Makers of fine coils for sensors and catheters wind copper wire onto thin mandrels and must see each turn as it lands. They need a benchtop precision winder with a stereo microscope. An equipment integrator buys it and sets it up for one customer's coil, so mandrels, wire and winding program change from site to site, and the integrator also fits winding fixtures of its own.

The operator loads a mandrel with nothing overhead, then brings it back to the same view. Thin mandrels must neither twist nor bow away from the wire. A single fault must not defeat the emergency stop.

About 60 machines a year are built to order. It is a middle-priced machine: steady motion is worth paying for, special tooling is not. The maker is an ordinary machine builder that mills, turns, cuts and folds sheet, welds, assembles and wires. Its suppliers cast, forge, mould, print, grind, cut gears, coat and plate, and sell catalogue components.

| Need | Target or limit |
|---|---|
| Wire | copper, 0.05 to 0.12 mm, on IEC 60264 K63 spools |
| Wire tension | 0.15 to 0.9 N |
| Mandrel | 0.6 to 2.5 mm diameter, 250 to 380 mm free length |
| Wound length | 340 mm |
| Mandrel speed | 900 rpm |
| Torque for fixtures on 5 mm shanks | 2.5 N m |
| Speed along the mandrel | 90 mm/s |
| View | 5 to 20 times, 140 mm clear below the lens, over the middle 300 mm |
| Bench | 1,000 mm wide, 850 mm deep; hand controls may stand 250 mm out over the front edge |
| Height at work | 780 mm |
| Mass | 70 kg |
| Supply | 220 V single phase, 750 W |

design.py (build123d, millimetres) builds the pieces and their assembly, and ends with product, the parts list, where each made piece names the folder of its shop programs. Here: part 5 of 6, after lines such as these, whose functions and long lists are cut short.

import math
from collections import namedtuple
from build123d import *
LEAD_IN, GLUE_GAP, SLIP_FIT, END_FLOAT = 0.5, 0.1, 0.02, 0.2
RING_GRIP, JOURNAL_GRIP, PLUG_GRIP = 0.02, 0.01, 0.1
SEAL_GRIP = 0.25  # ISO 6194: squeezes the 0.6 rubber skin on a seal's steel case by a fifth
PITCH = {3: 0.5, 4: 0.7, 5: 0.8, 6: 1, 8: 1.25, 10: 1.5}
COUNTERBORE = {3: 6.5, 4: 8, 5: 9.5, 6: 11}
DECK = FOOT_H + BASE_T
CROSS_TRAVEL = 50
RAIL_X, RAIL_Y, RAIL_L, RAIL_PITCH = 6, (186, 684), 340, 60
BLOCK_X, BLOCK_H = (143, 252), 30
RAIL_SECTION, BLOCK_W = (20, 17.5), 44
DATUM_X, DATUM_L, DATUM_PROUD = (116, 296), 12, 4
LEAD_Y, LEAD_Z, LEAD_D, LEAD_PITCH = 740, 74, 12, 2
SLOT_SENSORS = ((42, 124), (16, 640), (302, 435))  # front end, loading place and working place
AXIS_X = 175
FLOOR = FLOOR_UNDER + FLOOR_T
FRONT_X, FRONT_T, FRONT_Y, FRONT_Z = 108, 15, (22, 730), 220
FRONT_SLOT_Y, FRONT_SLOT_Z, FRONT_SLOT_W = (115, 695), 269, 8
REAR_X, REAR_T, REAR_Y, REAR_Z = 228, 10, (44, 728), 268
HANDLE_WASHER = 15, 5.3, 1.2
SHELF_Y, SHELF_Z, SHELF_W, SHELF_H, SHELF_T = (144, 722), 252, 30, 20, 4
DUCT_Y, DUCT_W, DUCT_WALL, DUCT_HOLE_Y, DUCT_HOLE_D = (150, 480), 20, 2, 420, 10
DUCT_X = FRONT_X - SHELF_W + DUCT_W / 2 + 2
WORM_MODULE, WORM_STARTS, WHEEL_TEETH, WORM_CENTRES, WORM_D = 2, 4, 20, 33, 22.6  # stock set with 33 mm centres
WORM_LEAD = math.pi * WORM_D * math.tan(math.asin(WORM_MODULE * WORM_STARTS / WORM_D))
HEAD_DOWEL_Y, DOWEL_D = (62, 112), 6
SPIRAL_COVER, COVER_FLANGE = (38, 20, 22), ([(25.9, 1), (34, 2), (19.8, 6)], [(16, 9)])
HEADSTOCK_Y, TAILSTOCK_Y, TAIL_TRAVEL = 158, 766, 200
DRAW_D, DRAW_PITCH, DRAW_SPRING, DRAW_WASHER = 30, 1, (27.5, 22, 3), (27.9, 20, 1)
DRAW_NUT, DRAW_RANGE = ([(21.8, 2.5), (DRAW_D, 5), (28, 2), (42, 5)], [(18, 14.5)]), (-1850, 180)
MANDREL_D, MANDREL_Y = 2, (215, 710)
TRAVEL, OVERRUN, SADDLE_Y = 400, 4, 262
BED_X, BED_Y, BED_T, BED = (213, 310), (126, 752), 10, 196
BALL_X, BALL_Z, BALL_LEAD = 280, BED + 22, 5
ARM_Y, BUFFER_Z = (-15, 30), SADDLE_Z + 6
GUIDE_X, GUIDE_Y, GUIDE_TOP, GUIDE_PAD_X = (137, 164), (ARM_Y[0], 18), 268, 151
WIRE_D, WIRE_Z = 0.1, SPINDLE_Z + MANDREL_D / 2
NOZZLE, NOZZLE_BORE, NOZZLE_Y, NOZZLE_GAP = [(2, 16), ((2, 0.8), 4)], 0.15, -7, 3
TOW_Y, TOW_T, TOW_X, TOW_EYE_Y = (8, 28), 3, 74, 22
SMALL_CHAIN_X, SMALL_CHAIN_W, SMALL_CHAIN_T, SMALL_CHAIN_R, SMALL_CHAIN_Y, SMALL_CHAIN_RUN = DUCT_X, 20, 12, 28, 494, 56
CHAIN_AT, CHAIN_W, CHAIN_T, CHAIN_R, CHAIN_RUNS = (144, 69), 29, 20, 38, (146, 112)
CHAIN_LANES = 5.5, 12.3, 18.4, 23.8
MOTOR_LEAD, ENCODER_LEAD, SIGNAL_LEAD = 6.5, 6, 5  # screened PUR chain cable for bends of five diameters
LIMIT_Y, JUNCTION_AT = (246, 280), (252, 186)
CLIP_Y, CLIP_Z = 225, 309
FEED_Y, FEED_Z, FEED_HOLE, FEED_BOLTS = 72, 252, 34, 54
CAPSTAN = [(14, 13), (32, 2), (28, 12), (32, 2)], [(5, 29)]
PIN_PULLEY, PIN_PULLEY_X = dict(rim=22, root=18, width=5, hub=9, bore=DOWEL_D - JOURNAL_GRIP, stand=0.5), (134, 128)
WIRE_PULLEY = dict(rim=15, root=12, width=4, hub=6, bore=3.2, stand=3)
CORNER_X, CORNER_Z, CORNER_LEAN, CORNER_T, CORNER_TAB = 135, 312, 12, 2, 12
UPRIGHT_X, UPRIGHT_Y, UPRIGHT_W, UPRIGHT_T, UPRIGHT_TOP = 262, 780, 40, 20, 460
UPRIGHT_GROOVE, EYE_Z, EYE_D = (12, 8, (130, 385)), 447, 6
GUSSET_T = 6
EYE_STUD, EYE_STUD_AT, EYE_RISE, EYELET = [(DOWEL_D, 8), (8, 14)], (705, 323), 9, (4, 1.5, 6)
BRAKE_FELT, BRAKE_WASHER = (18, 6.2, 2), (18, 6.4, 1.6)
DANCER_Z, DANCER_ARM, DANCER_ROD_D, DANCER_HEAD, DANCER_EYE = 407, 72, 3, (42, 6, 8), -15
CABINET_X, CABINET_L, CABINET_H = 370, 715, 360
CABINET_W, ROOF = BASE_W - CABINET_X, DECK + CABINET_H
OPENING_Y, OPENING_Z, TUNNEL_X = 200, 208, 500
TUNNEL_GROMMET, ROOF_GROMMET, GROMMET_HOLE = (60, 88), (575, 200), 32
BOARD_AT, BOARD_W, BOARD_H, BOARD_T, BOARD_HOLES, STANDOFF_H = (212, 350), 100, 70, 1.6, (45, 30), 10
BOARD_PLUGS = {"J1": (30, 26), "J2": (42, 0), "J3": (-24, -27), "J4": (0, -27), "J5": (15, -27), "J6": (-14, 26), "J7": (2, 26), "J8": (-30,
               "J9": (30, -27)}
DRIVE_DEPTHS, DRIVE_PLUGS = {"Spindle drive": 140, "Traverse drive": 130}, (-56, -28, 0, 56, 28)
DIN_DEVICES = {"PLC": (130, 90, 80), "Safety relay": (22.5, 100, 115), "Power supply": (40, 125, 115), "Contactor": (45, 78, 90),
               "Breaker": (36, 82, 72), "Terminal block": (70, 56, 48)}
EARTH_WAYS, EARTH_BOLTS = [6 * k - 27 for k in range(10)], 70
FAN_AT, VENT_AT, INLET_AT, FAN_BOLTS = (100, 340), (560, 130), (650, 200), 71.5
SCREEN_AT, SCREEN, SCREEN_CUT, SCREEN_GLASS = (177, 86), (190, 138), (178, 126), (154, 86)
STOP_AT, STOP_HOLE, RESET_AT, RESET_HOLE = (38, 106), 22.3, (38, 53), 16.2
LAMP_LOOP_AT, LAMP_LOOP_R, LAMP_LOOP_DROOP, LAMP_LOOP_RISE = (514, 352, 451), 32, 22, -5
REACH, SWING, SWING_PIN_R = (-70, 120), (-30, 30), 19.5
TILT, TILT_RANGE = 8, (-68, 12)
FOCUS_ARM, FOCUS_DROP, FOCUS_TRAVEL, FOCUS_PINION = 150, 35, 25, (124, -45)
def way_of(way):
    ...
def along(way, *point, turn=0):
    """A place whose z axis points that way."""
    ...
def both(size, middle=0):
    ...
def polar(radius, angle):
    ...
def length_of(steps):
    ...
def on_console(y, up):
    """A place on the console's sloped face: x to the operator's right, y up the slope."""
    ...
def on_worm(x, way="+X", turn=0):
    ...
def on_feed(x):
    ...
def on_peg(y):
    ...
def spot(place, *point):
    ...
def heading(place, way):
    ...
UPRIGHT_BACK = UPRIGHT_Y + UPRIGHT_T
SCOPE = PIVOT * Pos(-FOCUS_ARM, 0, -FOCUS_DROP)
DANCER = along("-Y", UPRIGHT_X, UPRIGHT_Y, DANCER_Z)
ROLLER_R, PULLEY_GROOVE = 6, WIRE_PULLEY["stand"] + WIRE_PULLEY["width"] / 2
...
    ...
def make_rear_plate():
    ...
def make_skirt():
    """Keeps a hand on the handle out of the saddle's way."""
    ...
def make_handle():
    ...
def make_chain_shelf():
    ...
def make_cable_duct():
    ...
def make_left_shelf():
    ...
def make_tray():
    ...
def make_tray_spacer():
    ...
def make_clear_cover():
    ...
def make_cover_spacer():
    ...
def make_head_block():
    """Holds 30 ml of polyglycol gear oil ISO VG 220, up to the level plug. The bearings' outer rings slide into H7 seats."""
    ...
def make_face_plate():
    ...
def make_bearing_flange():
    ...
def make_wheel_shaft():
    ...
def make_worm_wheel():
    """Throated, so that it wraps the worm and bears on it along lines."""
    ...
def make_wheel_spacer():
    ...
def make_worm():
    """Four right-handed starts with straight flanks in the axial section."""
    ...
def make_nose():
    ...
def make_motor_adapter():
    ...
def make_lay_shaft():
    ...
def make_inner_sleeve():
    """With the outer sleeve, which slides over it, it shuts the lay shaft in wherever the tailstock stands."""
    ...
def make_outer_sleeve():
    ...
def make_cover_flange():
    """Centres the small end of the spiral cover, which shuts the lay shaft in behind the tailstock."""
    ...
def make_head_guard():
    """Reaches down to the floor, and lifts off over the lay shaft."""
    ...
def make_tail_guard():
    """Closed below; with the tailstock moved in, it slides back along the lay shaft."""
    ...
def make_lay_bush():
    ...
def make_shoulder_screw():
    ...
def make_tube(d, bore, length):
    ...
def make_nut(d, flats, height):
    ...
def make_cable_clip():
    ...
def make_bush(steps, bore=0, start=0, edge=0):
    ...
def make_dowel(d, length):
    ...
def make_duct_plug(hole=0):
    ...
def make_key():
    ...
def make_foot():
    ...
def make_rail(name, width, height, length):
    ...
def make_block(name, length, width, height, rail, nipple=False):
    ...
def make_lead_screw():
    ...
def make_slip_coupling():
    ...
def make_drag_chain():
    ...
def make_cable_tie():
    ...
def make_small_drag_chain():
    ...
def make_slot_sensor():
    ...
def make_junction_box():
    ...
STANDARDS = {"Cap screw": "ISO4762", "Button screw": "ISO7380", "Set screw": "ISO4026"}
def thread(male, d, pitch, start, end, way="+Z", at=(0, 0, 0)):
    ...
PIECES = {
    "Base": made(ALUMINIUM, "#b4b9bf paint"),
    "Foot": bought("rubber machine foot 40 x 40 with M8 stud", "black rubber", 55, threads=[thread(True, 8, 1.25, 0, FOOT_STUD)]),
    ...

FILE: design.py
for piece in PLACES:
    kind, _, size = piece.rpartition(" ")
    if kind in STANDARDS:
        PIECES[piece] = {"bought": f"{STANDARDS[kind]} {size}", "finish": "stainless steel" if kind == "Button screw" else "blackened steel"}
    elif "bought" not in PIECES[piece]:
        PIECES[piece]["folder"] = piece.lower().replace(" ", "_")
    elif "grams" in PIECES[piece] and threads_in(piece):
        PIECES[piece]["threads"] = [thread(False, t.d, PITCH[t.d], 0, t.depth, t.way, t.mouth) for t in threads_in(piece)]
for piece, z in (("Feed motor", -27), ("Feed motor face", -9)):
    PIECES[piece].setdefault("threads", []).append(thread(False, 12, 1, 0, 7, "+Y", (0, -21, z)))


def each(*names):
    """Copies by name; a piece's name stands for all its copies."""
    return [copy for name in names for copy in ([f"{name}-{n + 1}" for n in range(len(PLACES[name]))] if name in PLACES else [name])]


# ---------------------------------------------------------------- what moves
PULLEYS = {"feed pulley": ("Pin pulley-1", "carriage"), "return pulley": ("Pin pulley-2", "carriage"), "upper corner pulley": ("Wire pulley-1", "carriage"),
           "lower corner pulley": ("Wire pulley-2", "carriage"), "dancer pulley": ("Wire pulley-3", "dancer")}
BODIES = {
    "frame": each("Base"),
    "carriage": each("Cross block", "Lead nut", "Cross flag", "Junction box", "Floor", "Front stay", "Rear stay", "Front plate", "Rear plate",
        "Handle", "Handle washer", "Tray", "Chain shelf", "Cable duct", "Duct plug", "Duct entry", "Duct grommet", "Cable clip", "Skirt", "Head guard",
        "Small drag chain", "Left shelf", "Tray spacer", "Cover spacer", "Head block", "Face plate", "Bearing flange", "Motor adapter", "Nose",
        "Front seal", "Rear seal", "Worm seal", "Sealing cap", "Adapter plug", "Filler plug", "Oil plug", "Spindle motor", "Head dowel",
        "Idler bush-1", "Inner sleeve", "Spiral cover", *[f"Datum pin-{n}" for n, (host, _) in enumerate(DATUM_PINS, 1) if host != "Base-1"],
        "Lay arm", "Belt-1", "Stock-1", "Stock foot-1", "Stock dowel-1", "Stock dowel-2", "Spindle cap-1", "Spindle cap-3", "Outer spacer-1",
        "Wave spring-1", "Bed", "Bed leg", "Motor plate", "Long rail", "Fixed support", "Free support", "Traverse motor", "Limit sensor-1",
        "Limit sensor-2", "Buffer-1", "Buffer-2", "Pin pulley hub", "Pulley bracket", "Wire pulley hub-1", "Wire pulley hub-2", "Nut M3-1",
        "Feed flange", "Feed motor", "Feed motor face", "Feed plug", "Guide pin", "Eye stud-1", "Eyelet-1", "Upright", "Gusset", "Wire eye",
        "Spool peg", "Brake peg", "Brake felt", "Spool", "Brake washer", "Brake spring", "Brake nut", "Dancer sensor", "Earth lug-9",
        "Toothed washer-11", "Bearing 6001 outer-1", "Bearing 6001 outer-2", "Bearing 6001 outer-3", "Bearing 6001 outer-5", "Bearing 6003 outer",
        "Bearing 6004 outer", "Bearing 6005 outer", "Idler hub-1"),
    "lead screw": each("Lead screw", "Lead screw locknut", "Slip coupling", "Helical gear-1", "Bearing 608 inner-1", "Bearing 608 inner-2",
        "Bearing 608 inner-3"),
    "crank": each("Helical gear-2", "Crank shaft", "Crank spacer", "Crank arm", "Shoulder screw", "Bearing 608 inner-4", "Bearing 608 inner-5"),
    "grip": each("Grip"),
    "tailstock": each("Tail guard", "Idler bush-2", "Pulley keeper", "Belt-2", "Stock-2", "Tail foot", "Stock dowel-3", "Stock dowel-4",
        "Clamp bar", "Spindle cap-2", "Draw cap", "Draw washer", "Draw spring", "Outer spacer-2", "Wave spring-2", "Bearing 6001 outer-4", "Bearing 6001 outer-6",
        "Bearing 6804 outer", "Idler hub-2", "Outer sleeve", "Cover flange", "Traverse flag-2", "Buffer-3"),
    "draw nut": each("Draw nut"),
    "clear cover": each("Clear cover"),
    "lay shaft": each("Wheel shaft", "Worm wheel", "Wheel spacer", "Lay bush", "Lay shaft", "Key", "Lay pulley", "Bearing 6003 inner",
        "Bearing 6004 inner", "Bearing 6005 inner"),
    "worm": each("Worm", "Spindle coupling", "Spindle rotor", "Bearing 6001 inner-1", "Bearing 6001 inner-2"),
    "tail pulley": each("Tail pulley", "Bearing 6804 inner"),
    "spindle": each("Spindle-1", "Bearing spacer-1", "Pulley spacer-1", "Spindle pulley-1", "Spindle locknut-1", "Collet-1", "Collet nut-1",
        "Mandrel", "Bearing 6001 inner-3", "Bearing 6001 inner-5"),
    "tail spindle": each("Tail spindle", "Bearing spacer-2", "Pulley spacer-2", "Spindle pulley-2", "Spindle locknut-2", "Collet-2", "Collet nut-2",
        "Bearing 6001 inner-4", "Bearing 6001 inner-6"),
    "saddle": each("Long block", "Ball nut", "Saddle", "Nut bracket", "Guide post", "Traverse flag-1", "Tow arm", "Nozzle", "Nozzle holder", "Steady",
        "Tension sensor", "Eye stud-2", "Eyelet-2", "Limit sensor-3"),
    "ball screw": each("Ball screw", "Ball screw locknut", "Traverse coupling", "Traverse rotor"),
    "tension roller": each("Tension roller"),
    "capstan": each("Capstan", "Feed rotor"),
    "dancer": each("Wire pulley hub-3", "Dancer shaft", "Dancer rod", "Dancer head"),
    "focus block": each("Tilt pin", "Tilt lining", "Drop rod", "Safety washer", "Focus block"),
    "cross clamp": each("Cross clamp", "Boom bush"),
    "boom": each("Boom", "Knuckle", "Boom plug", "Stop ring", "Lever washer"),
    "microscope": each("Focus carrier", "Microscope", "Eyepiece", "Zoom knobs", "Ring light"),
    "focus knobs": each("Focus knobs"),
    "head idler": each("Idler wheel-1"),
    "tail idler": each("Idler wheel-2"),
    **{name: [copy] for name, (copy, _) in PULLEYS.items()},
}
for f in (f for group in FIXINGS.values() for f in group):
    for copies in BODIES.values():
        if f.into in copies:
            copies += f.screws + f.nuts


def joined(how, *pairs):
    return [[copy, host, how] for names, host in pairs for copy in each(names)]


def fitted(size, *seats):
    return [[f"Bearing {size} {ring}-{n}", host, "press"] for n, pair in enumerate(seats, 1) for ring, host in zip(("inner", "outer"), pair) if host]


# The screws and nuts of carriage and crank go in with thread-locker; bearing flange, nose and adapter lie on flange sealant.
JOINS = [
    *fitted("608", (None, "Front wall-1"), (None, "Rear wall-1"), ("Lead screw-1", "Cross stop-2"), (None, "Near cheek-1"),
            ("Crank shaft-1", "Far cheek-1")),  # the long journals slide through their bearings
    *joined("glue", ("Bearing 608 inner-4", "Crank shaft-1")),  # retaining compound
    *fitted("6001", *[("Worm-1",)] * 2, *[("Spindle-1",), ("Tail spindle-1",)] * 2),  # in head and stocks, the outer rings slide
    *fitted("6004", ("Wheel shaft-1",)),
    *fitted("6005", ("Wheel shaft-1",)),
    *fitted("6003", (None, "Lay arm-1")),
    *fitted("6804", (None, "Stock-2")),
    *joined("glue", ("Bearing 6003 inner", "Lay bush-1"), ("Bearing 6804 inner", "Tail pulley-1"), ("Inner sleeve", "Stock-1"), ("Outer sleeve", "Stock-2"),
            ("Cover flange", "Tail guard-1"), ("Eye stud-2", "Tow arm-1")),  # retaining compound
    *[[pin, host, "press"] for pin, (host, _) in zip(each("Datum pin"), DATUM_PINS)],
    *[[stud, sheet, "weld" if stud.startswith("Weld") else "press"] for sheet, (stud, _, _) in EARTH_STUDS.items()],
    *[[pin, STOCK_FEET[n // 2], "press"] for n, pin in enumerate(each("Stock dowel"))],
    *[[nut, f.into, "press"] for group in FIXINGS.values() for f in group for nut in f.nuts],
    *joined("press", ("Front seal", "Bearing flange-1"), ("Rear seal", "Head block-1"), ("Worm seal", "Motor adapter-1"), ("Sealing cap", "Nose-1"),
            ("Head dowel", "Floor-1"), ("Key", "Wheel shaft-1"), ("Guide pin", "Front plate-1"), ("Eye stud-1", "Front plate-1"),
            ("Standoff", "Electrical plate-1"), ("Stop pin", "Collar-1"), ("Tilt pin", "Drop rod-1"), ("Rail cap", "Cross rail-1"),
            ("Idler hub-1", "Idler bush-1"), ("Idler hub-2", "Idler bush-2"), ("Pin pulley hub", "Guide pin-1"), ("Boom bush", "Cross clamp-1")),
    *joined("press", ("Adapter plug", "Motor adapter-1"), ("Duct plug", "Cable duct-1"), ("Duct entry", "Cable duct-1"), ("Boom plug", "Boom-1")),
    *joined("clamp", ("Slip coupling", "Helical gear-1"), ("Slip coupling", "Lead screw-1"), ("Stop ring", "Boom-1")),
    *joined("clamp", ("Spindle coupling", "Worm-1"), ("Spindle coupling", "Spindle rotor-1"), ("Traverse coupling", "Ball screw-1"),
            ("Traverse coupling", "Traverse rotor-1"), ("Ring light", "Microscope-1")),
    *joined("snap", *[(piece, "DIN rail-1") for piece in DIN_DEVICES],
            ("Grommet", "Motor tunnel-1"), ("Roof grommet", "Roof-1"), ("Lamp grommet", "Console left side-1")),
    *joined("tie", ("Cable tie", "Drag chain-1")),
    *joined("rests", ("Spool", "Spool peg-1")),
    *joined("glue", ("Wire eye", "Upright-1"), ("Eyelet-1", "Eye stud-1"), ("Eyelet-2", "Eye stud-2"), ("Tilt lining", "Drop rod-1"),
            ("Dancer shaft", "Dancer rod-1"), ("Dancer head", "Dancer rod-1"), ("Crank felt", "Near cheek-1"), ("Cable clip", "Rear plate-1")),
    *joined("weld", ("Console right side", "Console-1"), ("Console left side", "Console-1")),  # TIG, ground flush
]


def joint(name, kind, on, moves, at, way, **more):
    return {"name": name, "type": kind, "on": on, "moves": moves, "at": list(place_of(at).position), "axis": list(way_of(way)), **more}


# The limit sensors trip half way through the overrun. The far one rides on the saddle; its flag and a buffer go with the tailstock.
TRAVERSE_RANGE = -OVERRUN, TRAVEL + OVERRUN
JOINTS = [
    joint("cross slide", "slide", "frame", "carriage", "Lead nut-1", "+X", range=both(2 * CROSS_TRAVEL)),
    joint("lead screw", "hinge", "frame", "lead screw", "Lead screw-1", "+X"),
    joint("crank", "hinge", "frame", "crank", "Crank shaft-1", "+Y", holds_by=["Crank felt-1", "Crank arm-1"]),
    joint("grip", "hinge", "crank", "grip", "Grip-1", "+Y"),
    joint("spindle", "hinge", "carriage", "spindle", "Spindle-1", "+Y"),
    joint("head", "hinge", "carriage", "lay shaft", "Wheel shaft-1", "+Y"),
    joint("worm", "hinge", "carriage", "worm", "Worm-1", "+X"),
    joint("tailstock", "slide", "carriage", "tailstock", "Tail foot-1", "+Y", range=(-TAIL_TRAVEL, 0), holds_by=["Clamp bar-1", "Floor-1"]),
    joint("tail pulley", "hinge", "tailstock", "tail pulley", "Tail pulley-1", "+Y"),
    joint("head idler", "hinge", "carriage", "head idler", "Idler wheel-1", "+Y"),
    joint("tail idler", "hinge", "tailstock", "tail idler", "Idler wheel-2", "+Y"),
    joint("tail spindle", "hinge", "tailstock", "tail spindle", "Tail spindle-1", "+Y"),
    joint("mandrel draw", "screw", "tailstock", "draw nut", "Draw nut-1", "+Y", pitch=DRAW_PITCH, range=DRAW_RANGE, comes_out=True,
          holds_by=["Draw spring-1", "Draw nut-1"]),
    joint("traverse", "slide", "carriage", "saddle", "Saddle-1", "+Y", range=TRAVERSE_RANGE),
    joint("ball screw", "hinge", "carriage", "ball screw", "Ball screw-1", "+Y"),
    joint("wire feed", "hinge", "carriage", "capstan", "Capstan-1", "+X"),
    joint("tension roller", "hinge", "saddle", "tension roller", "Tension roller-1", "+Z"),
    joint("clear cover", "slide", "carriage", "clear cover", "Cover spacer-1", "+Z", range=(0, 20), loose=True),
    joint("dancer", "hinge", "carriage", "dancer", "Dancer shaft-1", "+Y", range=(-20, 20), holds_by="load"),
    *[joint(name, "hinge", on, name, copy, heading(place_of(copy), "+Z")) for name, (copy, on) in PULLEYS.items()],
    joint("boom swing", "hinge", "frame", "cross clamp", "Cross clamp-1", "+Z", range=SWING, holds_by=["Clamp lever M8x16-1", "Post-1"]),
    joint("boom reach", "slide", "cross clamp", "boom", "Boom-1", "+X", range=REACH, holds_by=["Hand screw M8x20-1", "Boom-1"]),
    joint("head tilt", "hinge", "boom", "focus block", "Knuckle-1", "-Y", range=TILT_RANGE, holds_by=["Tilt lining-1", "Knuckle-1"]),
    joint("focus", "slide", "focus block", "microscope", "Focus knobs-1", heading(SCOPE, "+Z"), range=both(2 * FOCUS_TRAVEL),
          holds_by=["Focus carrier-1", "Focus block-1"]),
    joint("focus knobs", "hinge", "focus block", "focus knobs", "Focus knobs-1", "+Y", holds_by=["Focus knobs-1", "Focus block-1"]),
]
COUPLES = [
    {"follows": "lead screw", "drive": "crank", "ratio": 1, "between": ["Helical gear-1", "Helical gear-2"]},
    {"follows": "cross slide", "drive": "lead screw", "ratio": -LEAD_PITCH / 360, "between": ["Lead nut-1", "Lead screw-1"]},
    {"follows": "head", "drive": "spindle", "between": ["Lay pulley-1", "Spindle pulley-1"], "belt": "Belt-1"},
    {"follows": "worm", "drive": "head", "ratio": WHEEL_TEETH / WORM_STARTS, "between": ["Worm-1", "Worm wheel-1"]},
    {"follows": "tail pulley", "drive": "head", "ratio": 1, "between": ["Tail pulley-1", "Lay shaft-1"]},
    {"follows": "tail spindle", "drive": "tail pulley", "between": ["Spindle pulley-2", "Tail pulley-1"], "belt": "Belt-2"},
    {"follows": "ball screw", "drive": "traverse", "ratio": -360 / BALL_LEAD, "between": ["Ball screw-1", "Ball nut-1"], "unit": True},
    {"follows": "focus knobs", "drive": "focus", "ratio": 360 / (12 * math.pi), "between": ["Focus knobs-1", "Focus carrier-1"], "unit": True},
]
STOPS = [{"joint": name, "at": at, "between": list(pair)} for name, ends, pairs in (
    ("cross slide", both(2 * CROSS_TRAVEL), [("Lead nut-1", "Cross stop-1"), ("Lead nut-1", "Cross stop-2")]),
    ("tailstock", (-TAIL_TRAVEL, 0), [("Stock dowel-4", "Floor-1"), ("Stock dowel-3", "Floor-1")]),
    ("mandrel draw", DRAW_RANGE[1:], [("Draw nut-1", "Draw washer-1")]),
    ("traverse", TRAVERSE_RANGE, [("Saddle-1", "Buffer-1"), ("Saddle-1", "Buffer-2")]),
    ("dancer", (-20, 20), [("Dancer shaft-1", "Dancer sensor-1")] * 2),
    ("boom swing", SWING, [("Cross clamp-1", "Stop pin-1")] * 2),
    ("boom reach", REACH, [("Stop ring-1", "Cross clamp-1"), ("Boom-1", "Hand screw M8x20-1")]),
    ("head tilt", TILT_RANGE, [("Tilt pin-1", "Knuckle-1")] * 2),
    ("focus", both(2 * FOCUS_TRAVEL), [("Focus carrier-1", "Focus block-1")] * 2),
) for at, pair in zip(ends, pairs)]
DRIVES = [
    # 1.27 N m x 5 x 18/30 at 80%; 3000 rpm gives 1000 rpm; the drive is set to twice that torque at most, 420 N in a belt
    {"joint": "spindle", "by": ["Spindle motor-1", "Spindle rotor-1"], "rated": 3, "peak": 6, "speed": 6000},
    # 0.32 N m on a 5 mm lead gives 360 N; the drive is set to 200 N, and to 600 N for speeding up
    {"joint": "traverse", "by": ["Traverse motor-1", "Traverse rotor-1"], "rated": 200, "peak": 600, "speed": 100},
    {"joint": "wire feed", "by": ["Feed motor-1", "Feed rotor-1"], "rated": 0.2, "peak": 0.25, "speed": 1800},
]


# ---------------------------------------------------------------- cables
def laid(body, radius, *corners):
    """Straight runs with rounded corners."""
    p = [Vector(c) for c in corners]
    ways = [(b - a).normalized() for a, b in zip(p, p[1:])]
    room = [(b - a).length * (0.95 if k in (0, len(p) - 2) else 0.49) for k, (a, b) in enumerate(zip(p, p[1:]))]
    through = [(p[0], ways[0])]
    for k in range(1, len(p) - 1):
        back = min(radius, room[k - 1], room[k])
        through += [(p[k] - ways[k - 1] * back, ways[k - 1]), (p[k] + ways[k] * back, ways[k])]
    return [(body, at, way) for at, way in through + [(p[-1], ways[-1])]]


def hung(body, first, *points):
    """A free curve that sets out the first way."""
    p = [Vector(c) for c in points]
    return [(body, at, (p[min(k + 1, len(p) - 1)] - p[k - 1]).normalized() if k else way_of(first)) for k, at in enumerate(p)]


def wrapped(body, place, r, first, last, rise=0):
    """An arc or helix about a place's z axis, from one angle to another."""
    count, onward = math.ceil(abs(last - first) / 30), math.copysign(90, last - first)
    angles = [first + (last - first) * k / count for k in range(count + 1)]
    return [(body, spot(place, *polar(r, a), rise * k / count), heading(place, polar(1, a + onward))) for k, a in enumerate(angles)]


def cable(d, *runs, finish="black rubber"):
    return {"d": d, "finish": finish, "through": [[body, [round(v, 2) for v in at], [round(v, 3) for v in way]] for run in runs for body, at, way in run]}


def terminal(piece, side, across=0, out=30):
    """A terminal on the upper (1) or lower (-1) side of a device on the DIN rail."""
    return spot(place_of(f"{piece}-1"), across, side * DIN_DEVICES[piece][1] / 2, out)


def drive_plug(piece, number):
    return spot(place_of(f"{piece}-1"), 0, DRIVE_PLUGS[number], DRIVE_DEPTHS[piece] + 10)


def board_plug(reference):
    return spot(place_of("Interface board-1"), *BOARD_PLUGS[reference], BOARD_T)


def bridge(a, b, level):
    """From one terminal to another by way of that height."""
    return laid("frame", 18, a, (a.X, a.Y, level), (b.X, b.Y, level), b)


def to_face(a, level, lane, b):
    """From a terminal by way of that height into a plug that faces the rear cover."""
    return laid("frame", 18, a, (a.X, a.Y, level), (lane, b.Y, level), (lane, b.Y, b.Z), b)


def grommet_way(k):
    y, z = polar(9.5, 45 * k) if k < 8 else polar(3, 120 * k)
    return TUNNEL_GROMMET[0] + y, TUNNEL_GROMMET[1] + z


def from_plug(plug, lane, k):
    """Corners from a plug in the cabinet out through the tunnel's grommet."""
    y, z = grommet_way(k)
    return [plug, (lane, plug.Y, plug.Z), (lane, y, z), (TUNNEL_X - 30, y, z)]


def chain_way(k):
    """Bend radius and height of each of the eight ways in the drag chain."""
    return CHAIN_R + (4, -4)[k % 2], DECK + CHAIN_LANES[k // 2]


def through_chain(k, corners):
    (x, y), (r, z) = CHAIN_AT, chain_way(k)
    run = laid("frame", 22, *corners, (CABINET_X, y - r + 16, z), (CABINET_X - 50, y - r, z), (x + 10, y - r, z))
    bend = [("frame", Vector(x, y, z) + Vector(polar(r, a)), Vector(polar(1, a - 90))) for a in (270, 225, 180, 135, 90)]
    return run + bend


def out_of_chain(k, x, *corners):
    r, z = chain_way(k)
    return laid("carriage", 20, (CHAIN_AT[0] + CHAIN_RUNS[1], CHAIN_AT[1] + r, z), (x, CHAIN_AT[1] + r, z), *corners)


def to_console(start, level, k):
    """Corners from a terminal up through the roof's grommet."""
    x, y = (a + b for a, b in zip(ROOF_GROMMET, polar(8, 72 * k)))
    return [start, (start.X, start.Y, level), (x, y, level), (x, y, ROOF + 45 + 7 * k)]


def to_lamp_grommet(reference, k, side):
    plug, (x, y) = board_plug(reference), (a + b for a, b in zip(ROOF_GROMMET, polar(8, 72 * k)))
    gx, gy, gz = place_of("Lamp grommet-1").position + Vector(side, 0, 0)
    return [plug, (x, plug.Y, plug.Z), (x, y, ROOF - 18), (x, y, gz), (gx, gy - 30, gz), (gx, gy + 25, gz)]


def junction(y):
    return Vector(JUNCTION_AT[0] + 13, JUNCTION_AT[1] + y, FLOOR + 12)


def earth(n):
    return spot(place_of("Earth bar-1"), EARTH_WAYS[n], 0, 13)


def to_lug(n, out=22):
    """The last two corners of a lead that is crimped into an earth lug."""
    return [spot(place_of(f"Earth lug-{n}"), 17 + x, 0, 2.2) for x in (out, 0)]


def limit_lead(k):
    """Along the rear plate through its clip, and down in front of the bed."""
    x, y, z = REAR_X + REAR_T + 3.5, JUNCTION_AT[1] + 4 - 5 * k, CLIP_Z + 3.5 * (k - 0.5)
    return laid("carriage", 12, (x, LIMIT_Y[k], REAR_Z + 13), (x, LIMIT_Y[k], z), (x, y, z), (x, y, 255),
                (BED_X[0] - 5, y, 215), (BED_X[0] - 5, y, 172), (JUNCTION_AT[0], y, 145), (JUNCTION_AT[0], y, FLOOR + 20))


def saddle_lead(side, y, *corners):
    """From the junction box through the duct and the small chain, and at that y through the front plate's slot."""
    s = 1.6 * side
    x, top = DUCT_X + s, SMALL_BEND_Z + SMALL_CHAIN_R
    return [*laid("carriage", 12, junction(14 - 2 * s) - Vector(26, 0, 0), (224 - s, 200 - 2 * s, 114), (224 - s, 226 - s, 105), (128 + s, 226 - s, 105), (128 + s, 190, 105),
                  (128 + 2 * s, 140, 150), (x + s, 122, DUCT_Z - 30), (x, 122, DUCT_Z), (x, 200, DUCT_Z), (x, 240, DUCT_Z - 6), (x, DUCT_HOLE_Y, DUCT_Z - 6),
                  (x, DUCT_HOLE_Y, SHELF_Z + 9), (x, SMALL_CHAIN_Y - 45, SHELF_Z + 7), (x, SMALL_CHAIN_Y - 10, SMALL_BEND_Z - SMALL_CHAIN_R)),
            *wrapped("carriage", along("+X", x, SMALL_CHAIN_Y, SMALL_BEND_Z), SMALL_CHAIN_R, -90, 90),
            *laid("saddle", 12, (x, SADDLE_Y + TOW_Y[0], top), (x, y, top), (x, y, FRONT_SLOT_Z), *corners)]


def round_pulley(body, place, sizes, first, last):
    return wrapped(body, place * Pos(0, 0, sizes["stand"] + sizes["width"] / 2), sizes["root"] / 2 + WIRE_D, first, last)


EARTH_GREEN, GREY = "#7fa832 plastic", "grey plastic"
INLET = spot(place_of("Mains inlet-1"), 0, 0, 32)
FILTER_IN, FILTER_OUT = (spot(place_of("Line filter-1"), x, 0, 30) for x in (25, -25))

RING_LIGHT, SMALL_BEND_Z = spot(place_of("Ring light-1"), 54, 18, -17), SHELF_Z + SMALL_CHAIN_T / 2 + SMALL_CHAIN_R
FAR_LEAD_X, FAR_LEAD_Y, FAR_LEAD_END = GUIDE_X[0] + 9, SADDLE_Y + ARM_Y[0] - 7, spot(place_of("Limit sensor-3"), 0, 6, 3.75)

# Rails
#   220 V AC, 3.4 A: inlet (switch, 6.3 A fuse) - breaker C6 - terminal strip - filter - power supply and contactor; 1 mm2.
#   220 V AC, switched: contactor - spindle drive (8.4 A peak to its motor) and traverse drive (3 A peak); 0.75 mm2.
#   24 V DC, 5 A: power supply - PLC and screen (0.7 A), safety relay and contactor coil (0.3 A), interface board (0.7 A).
#   24 V DC, switched: safety relay - feed stepper (1.2 A).
# Motors and inputs
#   Spindle and traverse servos: their drives, by a motor and an encoder lead each through the drag chain. There are no brakes.
#   Feed stepper: its own driver; supply from the safety relay, pulses from the PLC, through the drag chain.
#   Home, two limits, dancer and tension: junction box - one lead through the drag chain - board J3 - J2 - PLC.
#   The far limit and the tension sensor ride on the saddle; their leads run through the small chain.
#   Slot sensors: board J4 (front end), J5 (loading place) and J9 (working place). Ring light, blower and fan: board J6, J7 and J8.
#   Stop button (2 NC) and reset button: safety relay. Its instant contacts have the PLC brake both servos, and drop the stepper's supply.
#   After 0.5 s one delayed contact opens the first safe-torque-off channel of each drive; the other opens the second and drops the
#   contactor. The contactor's mirror contact lies in the reset loop, so a welded contactor bars the next start.
#   Earth: inlet - bar on the base - one lead each to the eight sheets of cabinet and console and to the carriage; 1.5 mm2.
CABLES = [
    cable(MOTOR_LEAD, through_chain(0, from_plug(drive_plug("Spindle drive", 0), 570, 5)), out_of_chain(0, 354, (354, 111, 175), (354, 76, 175))),
    cable(ENCODER_LEAD, through_chain(1, from_plug(drive_plug("Spindle drive", 1), 580, 6)), out_of_chain(1, 391, (391, 103, 175), (391, 76, 175))),
    cable(MOTOR_LEAD, through_chain(2, from_plug(drive_plug("Traverse drive", 0), 560, 4)), out_of_chain(2, 322, (322, 111, 191), (322, 66, 191), (288, 66, 191))),
    cable(ENCODER_LEAD, through_chain(3, from_plug(drive_plug("Traverse drive", 1), 588, 7)), out_of_chain(3, 312, (312, 103, 197), (312, 37, 197), (288, 37, 197))),
    cable(SIGNAL_LEAD, through_chain(4, [terminal("Safety relay", -1, 0, 90), (487.5, 432, 160), (545, grommet_way(3)[0] + 60, 160), (545, *grommet_way(3)), (470, *grommet_way(3))]),
          out_of_chain(4, 334, (334, 118, 118), (295, 132.5, FLOOR + 2.5), (125, 132.5, FLOOR + 2.5)),
          hung("carriage", "-X", (112, 133, 106), (92, 160, 128), (92, 212, 150), (92, 224, 174), (92, 197, 196), (91, 150, 180)),
          laid("carriage", 18, (92, 105, 160), (92, FEED_Y, 160), (92, FEED_Y, 187))),
    cable(SIGNAL_LEAD, through_chain(5, [terminal("PLC", -1, -50, 50), (447.5, 300, 150), (535, 240, 150), (535, *grommet_way(0)), (470, *grommet_way(0))]),
          out_of_chain(5, 342, (342, 120, 126), (290, 127.5, 114), (240, 127.5, FLOOR + 2.5), (125, 127.5, FLOOR + 2.5)),
          hung("carriage", "-X", (112, 127, 106), (88, 100, 150), (90, 48, 190), (100, 30, 232), (101, 30, 264), (84, 46, 287), (56, 74, 283), (41, 84, 260),
               (37, 70, 224)), laid("carriage", 18, (38, 64, 190), (38, 64, 162), (74, FEED_Y, 162), (74, FEED_Y, 187))),
    cable(SIGNAL_LEAD, through_chain(6, from_plug(board_plug("J3"), 532, 2)), out_of_chain(6, 330, (330, 166, 114), junction(-20)), finish=GREY),
    cable(3, through_chain(7, [earth(0), earth(0) + Vector(0, 0, 28), (530, 200, 100), (530, *grommet_way(1)), (470, *grommet_way(1))]),
          out_of_chain(7, 348, (348, 147, 96), *to_lug(9)), finish=EARTH_GREEN),
    cable(3, laid("frame", 18, *from_plug(board_plug("J4"), 552, 8), (440, 140, DECK + 2), (110, 140, DECK + 2), (90, 124, DECK + 4), (68, 124, DECK + 4))),
    cable(3, laid("frame", 18, *from_plug(board_plug("J5"), 540, 9), (450, 170, DECK + 2), (358, 170, DECK + 2), (358, 640, DECK + 2), (42, 640, DECK + 4))),
    cable(3, laid("frame", 18, *from_plug(board_plug("J9"), 546, 10), (450, 164, DECK + 2), (353, 164, DECK + 2), (353, SLOT_SENSORS[2][1], DECK + 2),
                  spot(place_of("Slot sensor-3"), 26, 0, 4))),
    # On the carriage
    *[cable(3, limit_lead(k)) for k in range(len(LIMIT_Y))],
    cable(3, laid("carriage", 12, spot(DANCER, 12, 0, 4), (292, 776, DANCER_Z), (292, 776, 124), (258, 745, 124), (258, 420, 124), (258, 260, 114),
                  (258, JUNCTION_AT[1] + 24, 114)), finish=GREY),
    cable(3, saddle_lead(-1, SADDLE_Y - 12, spot(ROLLER, -5.5, 0, 2.5))),
    cable(3, saddle_lead(1, FAR_LEAD_Y, (FAR_LEAD_X, FAR_LEAD_Y, FRONT_SLOT_Z), (FAR_LEAD_X, FAR_LEAD_Y, FAR_LEAD_END.Z), (FAR_LEAD_X, FAR_LEAD_END.Y, FAR_LEAD_END.Z),
                         FAR_LEAD_END)),
    # Mains
    cable(5, laid("frame", 18, INLET, (560, INLET.Y, INLET.Z), (427.5, 572, INLET.Z), terminal("Breaker", -1))),
    cable(5, bridge(terminal("Breaker", 1), terminal("Terminal block", 1, 0, 20), 385)),
    cable(5, to_face(terminal("Terminal block", -1, 0, 20), 216, 455, FILTER_IN)),
    cable(5, to_face(terminal("Power supply", -1, 10, 70), 222, 470, FILTER_OUT + Vector(0, 0, 10))),
    cable(5, to_face(terminal("Contactor", -1, 10, 60), 215, 485, FILTER_OUT + Vector(0, 10, 0))),
    cable(5, to_face(terminal("Contactor", 1, 12, 65), 402, 580, drive_plug("Spindle drive", 3))),
    cable(5, to_face(terminal("Contactor", 1, 0, 55), 396, 560, drive_plug("Traverse drive", 3))),
    # Earth
    cable(3, laid("frame", 14, INLET - Vector(0, 0, 15), (565, INLET.Y, INLET.Z - 15), earth(9) + Vector(0, 0, 60), earth(9)), finish=EARTH_GREEN),
    *[cable(3, laid("frame", 14, earth(n), earth(n) + Vector(0, 0, 45), *corners, *to_lug(n, 30)), finish=EARTH_GREEN) for n, corners in enumerate((
        [(470, 400, 110)], [], [(565, 190, 70)], [(575, 200, 150)], [], [], [(598, 330, 380)],
        [(ROOF_GROMMET[0], 260, 300), (*ROOF_GROMMET, ROOF - 70), (*ROOF_GROMMET, ROOF + 22), (590, 175, ROOF + 50)]), 1)],
    # 24 V and signals
    cable(3, bridge(terminal("Power supply", 1, -12, 30), terminal("PLC", 1, 55), 392), finish=GREY),
    cable(3, bridge(terminal("Power supply", 1, -4, 45), terminal("Safety relay", 1, 0, 45), 390), finish=GREY),
    cable(3, to_face(terminal("Power supply", 1, 6, 20), 404, 425, board_plug("J1")), finish=GREY),
    cable(3, bridge(terminal("Safety relay", -1, 5), terminal("Contactor", -1, -12), 232), finish=GREY),
    cable(3, bridge(terminal("Safety relay", -1, -5), terminal("PLC", -1, 40), 240), finish=GREY),
    cable(5, to_face(terminal("PLC", 1, -55, 40), 392, 440, board_plug("J2")), finish=GREY),
    cable(4, to_face(terminal("PLC", 1, -35, 55), 388, 574, drive_plug("Spindle drive", 2)), finish=GREY),
    cable(4, to_face(terminal("PLC", 1, -45, 55), 384, 570, drive_plug("Traverse drive", 2)), finish=GREY),
    cable(4, to_face(terminal("Safety relay", 1, -6, 65), 394, 566, drive_plug("Spindle drive", 4)), finish="yellow plastic"),
    cable(4, to_face(terminal("Safety relay", 1, 6, 65), 380, 578, drive_plug("Traverse drive", 4)), finish="yellow plastic"),
    cable(3, bridge(terminal("Safety relay", -1, 5, 50), terminal("Contactor", -1, -12, 50), 228), finish=GREY),
    cable(3, laid("frame", 14, board_plug("J8"), (470, *list(board_plug("J8"))[1:]), (606, 180, FAN_AT[1]), (606, FAN_AT[0] + 40, FAN_AT[1]))),
    # Console, ring light and blower
    *[cable(d, laid("frame", 16, *to_console(start, level, k), spot(place, 0, 0, -depth - 25), spot(place, 0, 0, -depth)), finish=GREY)
      for k, (d, start, level, place, depth) in enumerate((
          (5, terminal("PLC", 1, 10, 55), 378, on_console(*SCREEN_AT), 28),
          (4, terminal("Safety relay", 1, -5, 90), 384, on_console(*STOP_AT), 49),
          (4, terminal("Safety relay", 1, 5, 80), 390, on_console(*RESET_AT), 28)))],
    # A loose turn of the ring light's lead rests on the roof behind the console, and pays out for the boom's whole range.
    cable(4, laid("frame", 14, *to_lamp_grommet("J6", 3, -2)),
          wrapped("frame", Pos(LAMP_LOOP_AT) * Rot(0, LAMP_LOOP_DROOP, 0) * Pos(LAMP_LOOP_R, 0), LAMP_LOOP_R, 180, -180, LAMP_LOOP_RISE),
          hung("frame", "+Y", (510, 370, 444), (466, 448, 434), (420, 470, 453), (385, 478, 484), (350, 482, 472)),
          laid("microscope", 14, RING_LIGHT + Vector(45, 24, -4), RING_LIGHT + Vector(0, 24, 0), RING_LIGHT)),
    cable(3.5, laid("frame", 12, *to_lamp_grommet("J7", 4, 2.5)),
          hung("frame", "+Y", (500, 345, 430), (400, 375, 426), (366, 425, 421), (362, 460, 391), (362, 496, 369), (362, 530, 389), (362, 564, 430), (385, 605, 440),
               spot(place_of("Blower-1"), 0, -70, 26)), finish="white plastic"),
    # The wire: spool, felts, eye, eye stud, capstan, dancer, tension roller, nozzle, mandrel. The dancer lies between capstan and mandrel, stores
    # 90 mm and trims the capstan's speed. The wire reaches the saddle from the far end, so a return stroke draws wire and leaves no slack.
    cable(WIRE_D, laid("carriage", 1, *[spot(place_of("Spool-1"), r, 0, z) for r, z in ((26, 35), (31.8, 56), (31.8, 64))], spot(on_peg(BRAKE_FELT[2]), 4, 12, 0),
                       spot(on_peg(BRAKE_FELT[2]), 3.2, -1, 0), spot(on_peg(BRAKE_FELT[2]), -2, -10, 0),
                       (UPRIGHT_X + 0.6, UPRIGHT_BACK + GUSSET_T + 0.6, EYE_Z - 1), (UPRIGHT_X - 0.9, UPRIGHT_Y - 2, EYE_Z - 0.9),
                       spot(EYE_STUDS[0], 4.4, 0.3, EYE_RISE + 0.3), spot(EYE_STUDS[0], -4.4, 0, EYE_RISE)),
          round_pulley("carriage", PIN_PULLEYS[0], PIN_PULLEY, 90, 205),
          wrapped("carriage", on_feed(PIN_PULLEY_X[0] - FRONT_X), CAPSTAN[0][2][0] / 2 + WIRE_D, 205, 776, PIN_PULLEY_X[1] - PIN_PULLEY_X[0]),
          round_pulley("carriage", PIN_PULLEYS[1], PIN_PULLEY, 236, 90), round_pulley("carriage", WIRE_PULLEYS[0], WIRE_PULLEY, 180, 90),
          round_pulley("dancer", DANCER_PULLEY, WIRE_PULLEY, CORNER_LEAN + 90, CORNER_LEAN - 90), round_pulley("carriage", WIRE_PULLEYS[1], WIRE_PULLEY, -90, -180),
          laid("saddle", 1, spot(EYE_STUDS[1], 4.4, 0, EYE_RISE + 0.5), spot(EYE_STUDS[1], -4.4, 0, EYE_RISE)),
          wrapped("saddle", ROLLER * Pos(0, 0, WIRE_Z - GUIDE_TOP), ROLLER_R, 180, 270),
          laid("saddle", 1, *[spot(place_of("Nozzle-1"), 0, 0, z) for z in (0, length_of(NOZZLE))], (AXIS_X, SADDLE_Y + NOZZLE_Y, WIRE_Z + WIRE_D / 2)), finish="copper"),
]


# ---------------------------------------------------------------- order of assembly
def put(names, way="+Z", travel=150, **more):
    names = [names] if isinstance(names, str) else names
    return {"put": each(*names), "from": [round(v, 5) for v in way_of(way)], "travel": travel, **more}


def screwed(*names):
    """The steps that drive those screws, one for each way and travel."""
    ways = {}
    for f in (f for name in names for f in FIXINGS[name]):
        ways.setdefault((tuple(round(-v, 5) for v in f.way), f.length + f.sunk + 3), []).extend(f.screws)
    return [put(screws, way, travel) for (way, travel), screws in ways.items()]


def clinched(*names):
    return [put(f.nuts, f.way, 10) for name in names for f in FIXINGS[name]]


def bolted(*names):
    return [*screwed(*names), *(put(f.into, f.way, 12) for name in names for f in FIXINGS[name])]


def pinned(host, first, last, way="+Z"):
    return put([pin for pin, (copy, _) in zip(each("Datum pin"), DATUM_PINS) if copy == host][first:last], way, 20)


def bearing(size, n, way, travel=150):
    return put([f"Bearing {size} inner-{n}", f"Bearing {size} outer-{n}"], way, travel)


def group(name, first, *steps):
    return {"group": name, "steps": [{"put": each(*([first] if isinstance(first, str) else first))}, *steps]}


def earthed(sheet):
    """A clinch stud is pressed in from outside; all else goes on from inside, where the paint is masked."""
    stud, place, _ = EARTH_STUDS[sheet]
    n, way = list(EARTH_STUDS).index(sheet) + 1, heading(place, "+Z")
    return [put(stud, way if stud.startswith("Weld") else -way, 15),
            *(put(copy, way, 15) for copy in (f"Toothed washer-{n + 2}", f"Earth lug-{n}", f"Earth nut-{n}"))]


def stock_group(name, n, shaft, *front):
    nose, tail = ("+Y", "-Y") if n == 1 else ("-Y", "+Y")
    return group(
        name, STOCK_FEET[n - 1], put([f"Stock dowel-{2 * n - 1}", f"Stock dowel-{2 * n}"]), put(f"Stock-{n}"), *screwed(f"stock {n}"),
        group(f"{name} spindle", shaft, bearing("6001", n + 4, tail), put([f"Bearing spacer-{n}", f"Outer spacer-{n}"], tail),
              bearing("6001", n + 2, tail)),
        put(f"@{name} spindle", nose), *front, put(f"Wave spring-{n}", tail), put(f"Spindle cap-{n}", tail), *screwed(f"cap {n}"),
        put(f"Pulley spacer-{n}", tail), put(f"Spindle pulley-{n}", tail), put(f"Spindle locknut-{n}", tail), *screwed(f"pulley {n}"),
        group(f"{name} idler", f"Idler bush-{n}", put([f"Idler hub-{n}", f"Idler wheel-{n}"], tail)), put(f"@{name} idler", tail), *screwed(f"idler {n}"),
        put(f"Collet-{n}", nose), put(f"Collet nut-{n}", nose))


def pulley(piece, n):
    return put([f"{piece} hub-{n}", f"{piece}-{n}"], heading(place_of(f"{piece}-{n}"), "+Z"), 30)


OUT, IN = heading(on_console(0, 0), "+Z"), heading(on_console(0, 0), "-Z")
UP, DOWN = heading(SCOPE, "+Z"), heading(SCOPE, "-Z")
HEAD_GROUP = group(
    "head", "Head block-1",
    group("wheel", "Wheel shaft-1", bearing("6005", 1, "-Y"), put("Key", "+X"), put("Worm wheel", "+Y"), put("Wheel spacer", "+Y"), bearing("6004", 1, "+Y")),
    put("@wheel", "-Y"), put("Bearing flange", "-Y"), *screwed("bearing flange"), put("Front seal", "-Y"),
    put("Rear seal", "+Y"), put("Worm", "+X", lead=WORM_LEAD, at=list(on_worm(0).position)), bearing("6001", 1, "-X"), bearing("6001", 2, "+X"),
    put("Nose", "-X"), *screwed("nose"), put("Sealing cap", "-X"), put("Motor adapter", "+X"), *screwed("adapter"), put("Worm seal", "+X"),
    # The coupling is clamped to the motor's shaft on the bench; its other hub is clamped to the worm through the adapter's plugged hole.
    group("spindle motor", ["Spindle motor", "Spindle rotor"], put("Spindle coupling", "-X")), put("@spindle motor", "+X"), *screwed("spindle motor"),
    put("Adapter plug", "-Y"), put("Oil plug", "+Y"),
    put("Face plate", "-Y"), *screwed("face plate"), put("Filler plug"))
TRAVERSE_GROUP = group(
    "traverse", "Bed-1", pinned("Bed-1", 0, 2), put("Long rail"), *screwed("long rail"), put("Long block", "+Y", 600),
    group("saddle", "Saddle-1", put("Guide post"), *screwed("guide post"), put("Limit sensor-3", "-Z"), *screwed("limit 3"),
          put(["Tension sensor", "Tension roller"]), put("Nozzle holder"), *screwed("nozzle holder"), put("Nozzle", "+X"), *screwed("nozzle"),
          put("Steady"), *screwed("steady")),
    put("@saddle"), *screwed("saddle"),
    group("screw", ["Ball screw", "Ball nut"], put("Nut bracket", "+Y", 600), *screwed("ball nut"), put("Fixed support", "-Y"),
          put("Ball screw locknut", "-Y"), put("Free support", "+Y"), put("Traverse coupling", "-Y")),
    put("@screw"), *screwed("fixed support", "free support", "nut bracket"), put("Traverse flag-1"), *screwed("traverse flag 1"),
    put("Motor plate", "-Y"), *screwed("motor plate"), put(["Traverse motor", "Traverse rotor"], "-Y"), *screwed("traverse motor"),
    group("near stay", "Rear stay-1", put("Buffer-1", "+Y")), put("@near stay"),
    group("far stay", "Rear stay-2", put("Buffer-2", "-Y")), put("@far stay"), *screwed("rear stays"),
    group("rear plate", "Rear plate-1", put(["Limit sensor-1", "Limit sensor-2", "Cable clip"], "+X"), *screwed("limit 1", "limit 2")),
    put("@rear plate"), *screwed("rear plate"))
PAY_OFF_GROUP = group(
    "pay-off", "Upright-1", put("Wire eye", "-Y"), put("Gusset", "+Y"), *screwed("gusset"), put(["Dancer sensor", "Dancer shaft"], "-Y"),
    *screwed("dancer"), put("Dancer rod"), put("Dancer head", "-Z", 30), pulley("Wire pulley", 3), *screwed("dancer pulley"),
    put("Brake peg", "+Y"), *screwed("brake peg"),
    *[put(copy, "+Y") for copy in each("Brake felt", "Brake washer", "Brake spring", "Brake nut")])
FRONT_GROUP = group(
    "front", "Front plate-1", put(["Guide pin", "Eye stud-1"], "+X"), put("Eyelet-1", "+Y"), pulley("Pin pulley", 2), pulley("Pin pulley", 1),
    group("corner", "Pulley bracket-1", pulley("Wire pulley", 1), pulley("Wire pulley", 2), *bolted("corner pulleys")),
    put("@corner", "+X"), *screwed("pulley bracket"), put("Chain shelf", "-X"), *screwed("chain shelf"),
    put("Cable duct", "-Z"), *screwed("duct"), put("Duct plug", "+Y", 30), put("Duct entry", "-Y", 30),
    put("Duct grommet"), put("Left shelf", "-Z"), *screwed("left shelf"),
    group("feed", "Feed flange-1", put(["Feed motor", "Feed motor face", "Feed rotor"], "-X"), *screwed("feed motor"), put("Capstan", "+X"),
          *screwed("capstan")),
    put("@feed", "-X"), *screwed("feed flange"), put("Feed plug", "-Z"))

CARRIAGE_GROUP = group(
    "carriage", "Floor-1", put("Head dowel"), pinned("Floor-1", 0, 4, "-Z"), pinned("Floor-1", 4, 6),
    put("Clamp bar", "-Z"), put("Cross block", "-Z"), *screwed("blocks"),
    put("Lead nut", "-Z"), *screwed("lead nut"), put("Tray spacer"), put("Tray"), *screwed("tray"),
    put(each("Toothed washer")[-1], "+X"), put(each("Earth lug")[-1], "+X"), *screwed("carriage earth"),
    stock_group("tailstock", 2, "Tail spindle-1", put("Draw cap", "-Y"), *screwed("draw cap"), *[put(f"Draw {p}", "-Y") for p in ("washer", "spring", "nut")],
                put(["Buffer-3", "Traverse flag-2", "Outer sleeve"], "-Y"), *screwed("traverse flag 2"), bearing("6804", 1, "+Y")),
    put("@tailstock"), *screwed("tailstock"),
    stock_group("headstock", 1, "Spindle-1", put("Spindle cap-3", "+Y"), *screwed("cap 3")), put("@headstock"), *screwed("headstock"), put("Inner sleeve", "-Y", 400),
    # The endless belts go on while the lay shaft is out. To change one later, the lay arm comes off and the shaft is drawn back.
    # The tail pulley has no flange and slides in under its belt; in service that belt comes off together with its spindle pulley and idler.
    put("Lay pulley", "-Y"), {"put": each("Belt"), "in_place": "wound"}, put("Tail pulley", "+Y"), put("Pulley keeper", "+Y"), *screwed("keeper"),
    HEAD_GROUP, {"put": ["@head"], "path": [[0, 0, 7], [0, -150, 0]]}, *screwed("head"), put("Lay shaft", "+Y", 750), *screwed("lay shaft", "lay pulley"),
    put("Head guard", travel=220), group("tail guard", "Tail guard-1", put("Cover flange", "+Y")), put("@tail guard", "+Y"), *screwed("guards"),
    put("Junction box"), *screwed("junction box"), put("Handle washer"),
    put(["Bed leg", "Front stay", "Handle"], travel=250), *screwed("legs", "front stays", "handle"), put("Cross flag", "-Z"), *screwed("cross flags"),
    group("skirt", "Skirt-1", *clinched("skirt")), put("@skirt"), *screwed("skirt"), FRONT_GROUP, put("@front", "-X"), *screwed("front plate"),
    TRAVERSE_GROUP, put("@traverse", "+X", 250), pinned("Bed-1", 2, 4), *screwed("bed"), PAY_OFF_GROUP, put("@pay-off", travel=250), *screwed("upright"),
    put("Spiral cover", "+Y"), group("lay arm", "Lay arm-1", bearing("6003", 1, "-Y"), put("Lay bush", "-Y")), put("@lay arm", "+Y"), *screwed("lay arm"),
    put("Spool peg", travel=60), *screwed("spool peg"),
    put("Drag chain", "-Z"), *screwed("chain head"), put("Tow arm", "-X"), *screwed("tow arm"), put("Eye stud-2"), put("Eyelet-2", "+Y", 30),
    put("Small drag chain", "-X"), {"put": FIXINGS["small chain foot"][0].screws, "path": [[0, 0, 20], [-80, 0, 0]]}, *screwed("small chain head"))
ELECTRICS_GROUP = group(
    "electrics", "Electrical plate-1", put("Standoff", "-X"), *clinched("electrics"), *earthed("Electrical plate-1"),
    put(["Spindle drive", "Traverse drive", "Line filter", "DIN rail"], "+X"),
    *screwed("electrics"), put("Interface board", "+X"), *screwed("board"),
    put(list(DIN_DEVICES), "+X"))
CONSOLE_GROUP = group(
    "console", "Console-1", group("right side", "Console right side-1", *clinched("console right")), put("@right side", "-Y"),
    group("left side", "Console left side-1", *clinched("console left")), put("@left side", "+Y"),
    *earthed("Console-1"), put("Lamp grommet", "+Y"), put(["Touchscreen", "Screen glass"], OUT), put("Screen clip", IN, 60), *screwed("screen"),
    put("Stop guard", OUT), put("Stop button", OUT), {"put": each("Stop contacts"), "path": [list(IN * 20), [0, 25, 0], [0, 0, -150]]},
    put("Reset button", OUT), put("Reset nut", IN, 35))
ROOF_GROUP = group(
    "roof", "Roof-1", *clinched("roof front", "roof rear"), *earthed("Roof-1"), put("Roof grommet"), put("Backing plate", "-Z"),
    *screwed("backing plate"), put("Post foot"), put("Post"), *screwed("post"), put(["Blower", "Blower stand"]), *screwed("blower"))
ORDER = [
    {"put": ["Base-1"]}, put("Foot", "-Z"), pinned("Base-1", 0, 2), put(["Cross rail", "Front pillar", "Rear pillar", "Slot sensor-3"]),
    *screwed("near rail", "pillars", "slot sensor 3", "base edges"), put("Rail cap"),
    group("rear stop", "Cross stop-2", bearing("608", 3, "-X")), put("@rear stop"), *screwed("cross stop 2"),
    CARRIAGE_GROUP, put("@carriage", "-X", 450), put("Far rail", "-X", 400), *screwed("far rail"),
    {"put": FIXINGS["chain foot"][0].screws, "path": [[0, 0, 40], [0, -100, 0]]}, {"put": each("Cable tie"), "in_place": "tied"},
    put(["Cross stop-1", "Slot sensor-1", "Slot sensor-2"], "-X"), *screwed("cross stop 1", "slot sensor 1", "slot sensor 2"),
    put("Lead screw", "-X", 350), group("rear wall", "Rear wall-1", bearing("608", 2, "+X")), put("@rear wall", "-X"), *screwed("rear wall"),
    put("Slip coupling", "-X"), put("Helical gear-1", "-X"), group("front wall", "Front wall-1", bearing("608", 1, "-X")), put("@front wall", "-X"),
    *[put(nut, "-X") for nut in each("Lead screw locknut")],
    group("crank shaft", "Crank shaft-1", put("Helical gear-2", "-Y"), *screwed("gear"), put("Crank spacer", "-Y")), put("@crank shaft"),
    group("far cheek", "Far cheek-1", bearing("608", 5, "-Y")), put("@far cheek", "+Y"), *screwed("far cheek"),
    group("near cheek", "Near cheek-1", bearing("608", 4, "+Y")), put("@near cheek", "-Y"), *screwed("near cheek"),
    put("Crank cover", "-X"), *screwed("crank cover"), put("Lead screw cover", travel=60), *screwed("screw cover"),
    put("Crank felt", "-Y"), put("Crank arm", "-Y"), *screwed("crank arm"), put("Grip", "-Y"), put("Shoulder screw", "-Y"),
    group("front panel", "Front panel-1", *earthed("Front panel-1"), *bolted("panel screws")),
    put("@front panel", travel=400), *screwed("front panel", "panel foot"),
    group("tunnel", "Motor tunnel-1", put("Grommet", "+X"), *earthed("Motor tunnel-1")),
    {"put": ["@tunnel"], "path": [[0, 0, 5], [30, 0, 0], [0, 0, 400]]}, *screwed("tunnel"),
    put("Earth bar"), put(each("Toothed washer")[:2]), *screwed("earth bar"), ELECTRICS_GROUP, put("@electrics", travel=250), *screwed("electrical plate"),
    ROOF_GROUP, put("@roof"), *screwed("roof", "roof front"), CONSOLE_GROUP, put("@console"), *screwed("console right", "console left"),
    group("near side", "Side panel-1", *earthed("Side panel-1")), put("@near side", "-Y"), *screwed("side 1"),
    group("far side", "Side panel-2", *earthed("Side panel-2")), put("@far side", "+Y", 30), *screwed("side 2"),
    group("rear cover", "Rear cover-1", *earthed("Rear cover-1"), put(["Fan", "Air filter"], "-X"), put("Mains inlet", "+X"), *bolted("vents", "inlet")),
    put("@rear cover", "+X"), *screwed("rear cover", "roof rear"),
    group("collar", "Collar-1", put("Stop pin-1")), put("@collar"), *screwed("collar"),
    group("boom", "Cross clamp-1", put("Boom bush-1", "-X"), put("Boom bush-2", "+X"), put("Boom", "-X", 200), put("Stop ring", "+X"),
          put("Boom plug", "+X"), *screwed("reach"),
          put("Knuckle", "-X"), *screwed("knuckle"), group("drop rod", "Drop rod-1", put("Tilt lining-1", "-Y"), put("Tilt lining-2", "+Y")),
          put("@drop rod", "-X"), put("Tilt pin", "-Y"), put("Lever washer", "-Y"), *screwed("tilt"), put(["Focus block", "Focus carrier", "Focus knobs"], DOWN),
          put("Clamp knob M8x20", heading(SCOPE, "+X"), 100), put("Safety washer", DOWN), *screwed("safety washer")),
    put("@boom"), *screwed("swing"),
    put(["Microscope", "Eyepiece", "Zoom knobs"], UP), *screwed("microscope"), put("Ring light", DOWN, 40),
    put("Mandrel", "+Y", 650), put("Spool", travel=60), put("Cover spacer", travel=50), *screwed("cover spacers"), put("Clear cover", travel=50),
]


def wound(*runs):
    """Where the three driven axes stand after runs of so many turns at such a pitch."""
    wire = sum(turns * (math.hypot(math.pi * (MANDREL_D + WIRE_D), pitch) - pitch) for turns, pitch in runs)
    return {"spindle": 360 * sum(turns for turns, _ in runs), "traverse": sum(turns * pitch for turns, pitch in runs),
            "wire feed": round(360 * wire / (math.pi * (CAPSTAN[0][2][0] + WIRE_D)))}


TURNS_IN, CLOSE_RUN, OPEN_RUN = -360 * 43 / LEAD_PITCH, (4, WIRE_D), (21, 10)
SHOW = [
    {"move": {"crank": TURNS_IN}, "seconds": 1.6},
    {"move": {"focus": -12, "boom swing": 3}, "seconds": 0.6},
    {"move": {"focus": 0, "boom swing": 0}, "seconds": 0.5},
    {"move": {**wound(CLOSE_RUN), "dancer": 8}, "seconds": 1, "steady": True},
    {"move": wound(CLOSE_RUN, OPEN_RUN), "seconds": 3, "steady": True},
]


def placed(piece, shape):
    return [place * shape for place in PLACES[piece]]


if __name__ == "__main__":
    assembly = Compound(children=[
        *placed("Base", make_base()),  # Base
        *placed("Foot", make_foot()),  # Foot
        *placed("Cross rail", make_rail("Cross rail", *RAIL_SECTION, RAIL_L)),  # Cross rail
        *placed("Far rail", make_rail("Far rail", *RAIL_SECTION, RAIL_L)),  # Far rail
        *placed("Datum pin", make_dowel(DOWEL_D, DATUM_L)),  # Datum pin
        *placed("Rail cap", make_bush([(COUNTERBORE[5] + PLUG_GRIP, 2.4)])),  # Rail cap
        *placed("Cross block", make_block("Cross block", 77.5, BLOCK_W, BLOCK_H, RAIL_SECTION, nipple=True)),  # Cross block
        *placed("Cross stop", make_cross_stop()),  # Cross stop
        *placed("Rear wall", make_rear_wall()),  # Rear wall
        *placed("Front wall", make_front_wall()),  # Front wall
        *placed("Lead nut", make_lead_nut()),  # Lead nut
        *placed("Lead screw", make_lead_screw()),  # Lead screw
        *placed("Lead screw locknut", make_nut(8, 13, 4)),  # Lead screw locknut
        *placed("Slip coupling", make_slip_coupling()),  # Slip coupling
        *placed("Crank felt", make_crank_felt()),  # Crank felt
        *placed("Slot sensor", make_slot_sensor()),  # Slot sensor
        *placed("Cross flag", make_cross_flag()),  # Cross flag
        *placed("Drag chain", make_drag_chain()),  # Drag chain
        *placed("Cable tie", make_cable_tie()),  # Cable tie
        *placed("Junction box", make_junction_box()),  # Junction box
        *placed("Near cheek", make_near_cheek()),  # Near cheek
        *placed("Far cheek", make_far_cheek()),  # Far cheek
        *placed("Crank cover", make_crank_cover()),  # Crank cover
        *placed("Lead screw cover", make_lead_screw_cover()),  # Lead screw cover
        *placed("Helical gear", make_helical_gear()),  # Helical gear
        *placed("Crank shaft", make_crank_shaft()),  # Crank shaft
        *placed("Crank spacer", make_crank_spacer()),  # Crank spacer
        *placed("Crank arm", make_crank_arm()),  # Crank arm
        *placed("Grip", make_grip()),  # Grip
        *placed("Shoulder screw", make_shoulder_screw()),  # Shoulder screw
        *placed("Floor", make_floor()),  # Floor
        *placed("Front stay", make_front_stay()),  # Front stay
        *placed("Rear stay", make_rear_stay()),  # Rear stay
        *placed("Front plate", make_front_plate()),  # Front plate
        *placed("Rear plate", make_rear_plate()),  # Rear plate
        *placed("Handle", make_handle()),  # Handle
        *placed("Handle washer", make_tube(*HANDLE_WASHER)),  # Handle washer
        *placed("Tray", make_tray()),  # Tray
        *placed("Chain shelf", make_chain_shelf()),  # Chain shelf
        *placed("Cable duct", make_cable_duct()),  # Cable duct
        *placed("Duct plug", make_duct_plug()),  # Duct plug
        *placed("Duct entry", make_duct_plug(7)),  # Duct entry
        *placed("Duct grommet", make_bush([(13, 1.5), (DUCT_HOLE_D, SHELF_T + DUCT_WALL), (13, 1.5)], 7, -1.5)),  # Duct grommet
        *placed("Cable clip", make_cable_clip()),  # Cable clip
        *placed("Skirt", make_skirt()),  # Skirt
        *placed("Head guard", make_head_guard()),  # Head guard
        *placed("Tail guard", make_tail_guard()),  # Tail guard
        *placed("Small drag chain", make_small_drag_chain()),  # Small drag chain
        *placed("Left shelf", make_left_shelf()),  # Left shelf
        *placed("Tray spacer", make_tray_spacer()),  # Tray spacer
        *placed("Cover spacer", make_cover_spacer()),  # Cover spacer
        *placed("Clear cover", make_clear_cover()),  # Clear cover
        *placed("Head block", make_head_block()),  # Head block
        *placed("Face plate", make_face_plate()),  # Face plate
        *placed("Bearing flange", make_bearing_flange()),  # Bearing flange
        *placed("Motor adapter", make_motor_adapter()),  # Motor adapter
        *placed("Nose", make_nose()),  # Nose
        *placed("Front seal", make_tube(42 + SEAL_GRIP, 25, 6)),  # Front seal
        *placed("Rear seal", make_tube(35 + SEAL_GRIP, 20, 7)),  # Rear seal
        *placed("Worm seal", make_tube(22 + SEAL_GRIP, 12, 7)),  # Worm seal
        *placed("Sealing cap", make_bush([(28 + SEAL_GRIP, 4)], edge=LEAD_IN)),  # Sealing cap
        *placed("Wheel shaft", make_wheel_shaft()),  # Wheel shaft
        *placed("Worm wheel", make_worm_wheel()),  # Worm wheel
        *placed("Wheel spacer", make_wheel_spacer()),  # Wheel spacer
        *placed("Lay bush", make_lay_bush()),  # Lay bush
        *placed("Lay shaft", make_lay_shaft()),  # Lay shaft
        *placed("Inner sleeve", make_inner_sleeve()),  # Inner sleeve
        *placed("Outer sleeve", make_outer_sleeve()),  # Outer sleeve
        *placed("Cover flange", make_cover_flange()),  # Cover flange
        *placed("Spiral cover", make_tube(*SPIRAL_COVER)),  # Spiral cover
        *placed("Key", make_key()),  # Key
        *placed("Worm", make_worm()),  # Worm
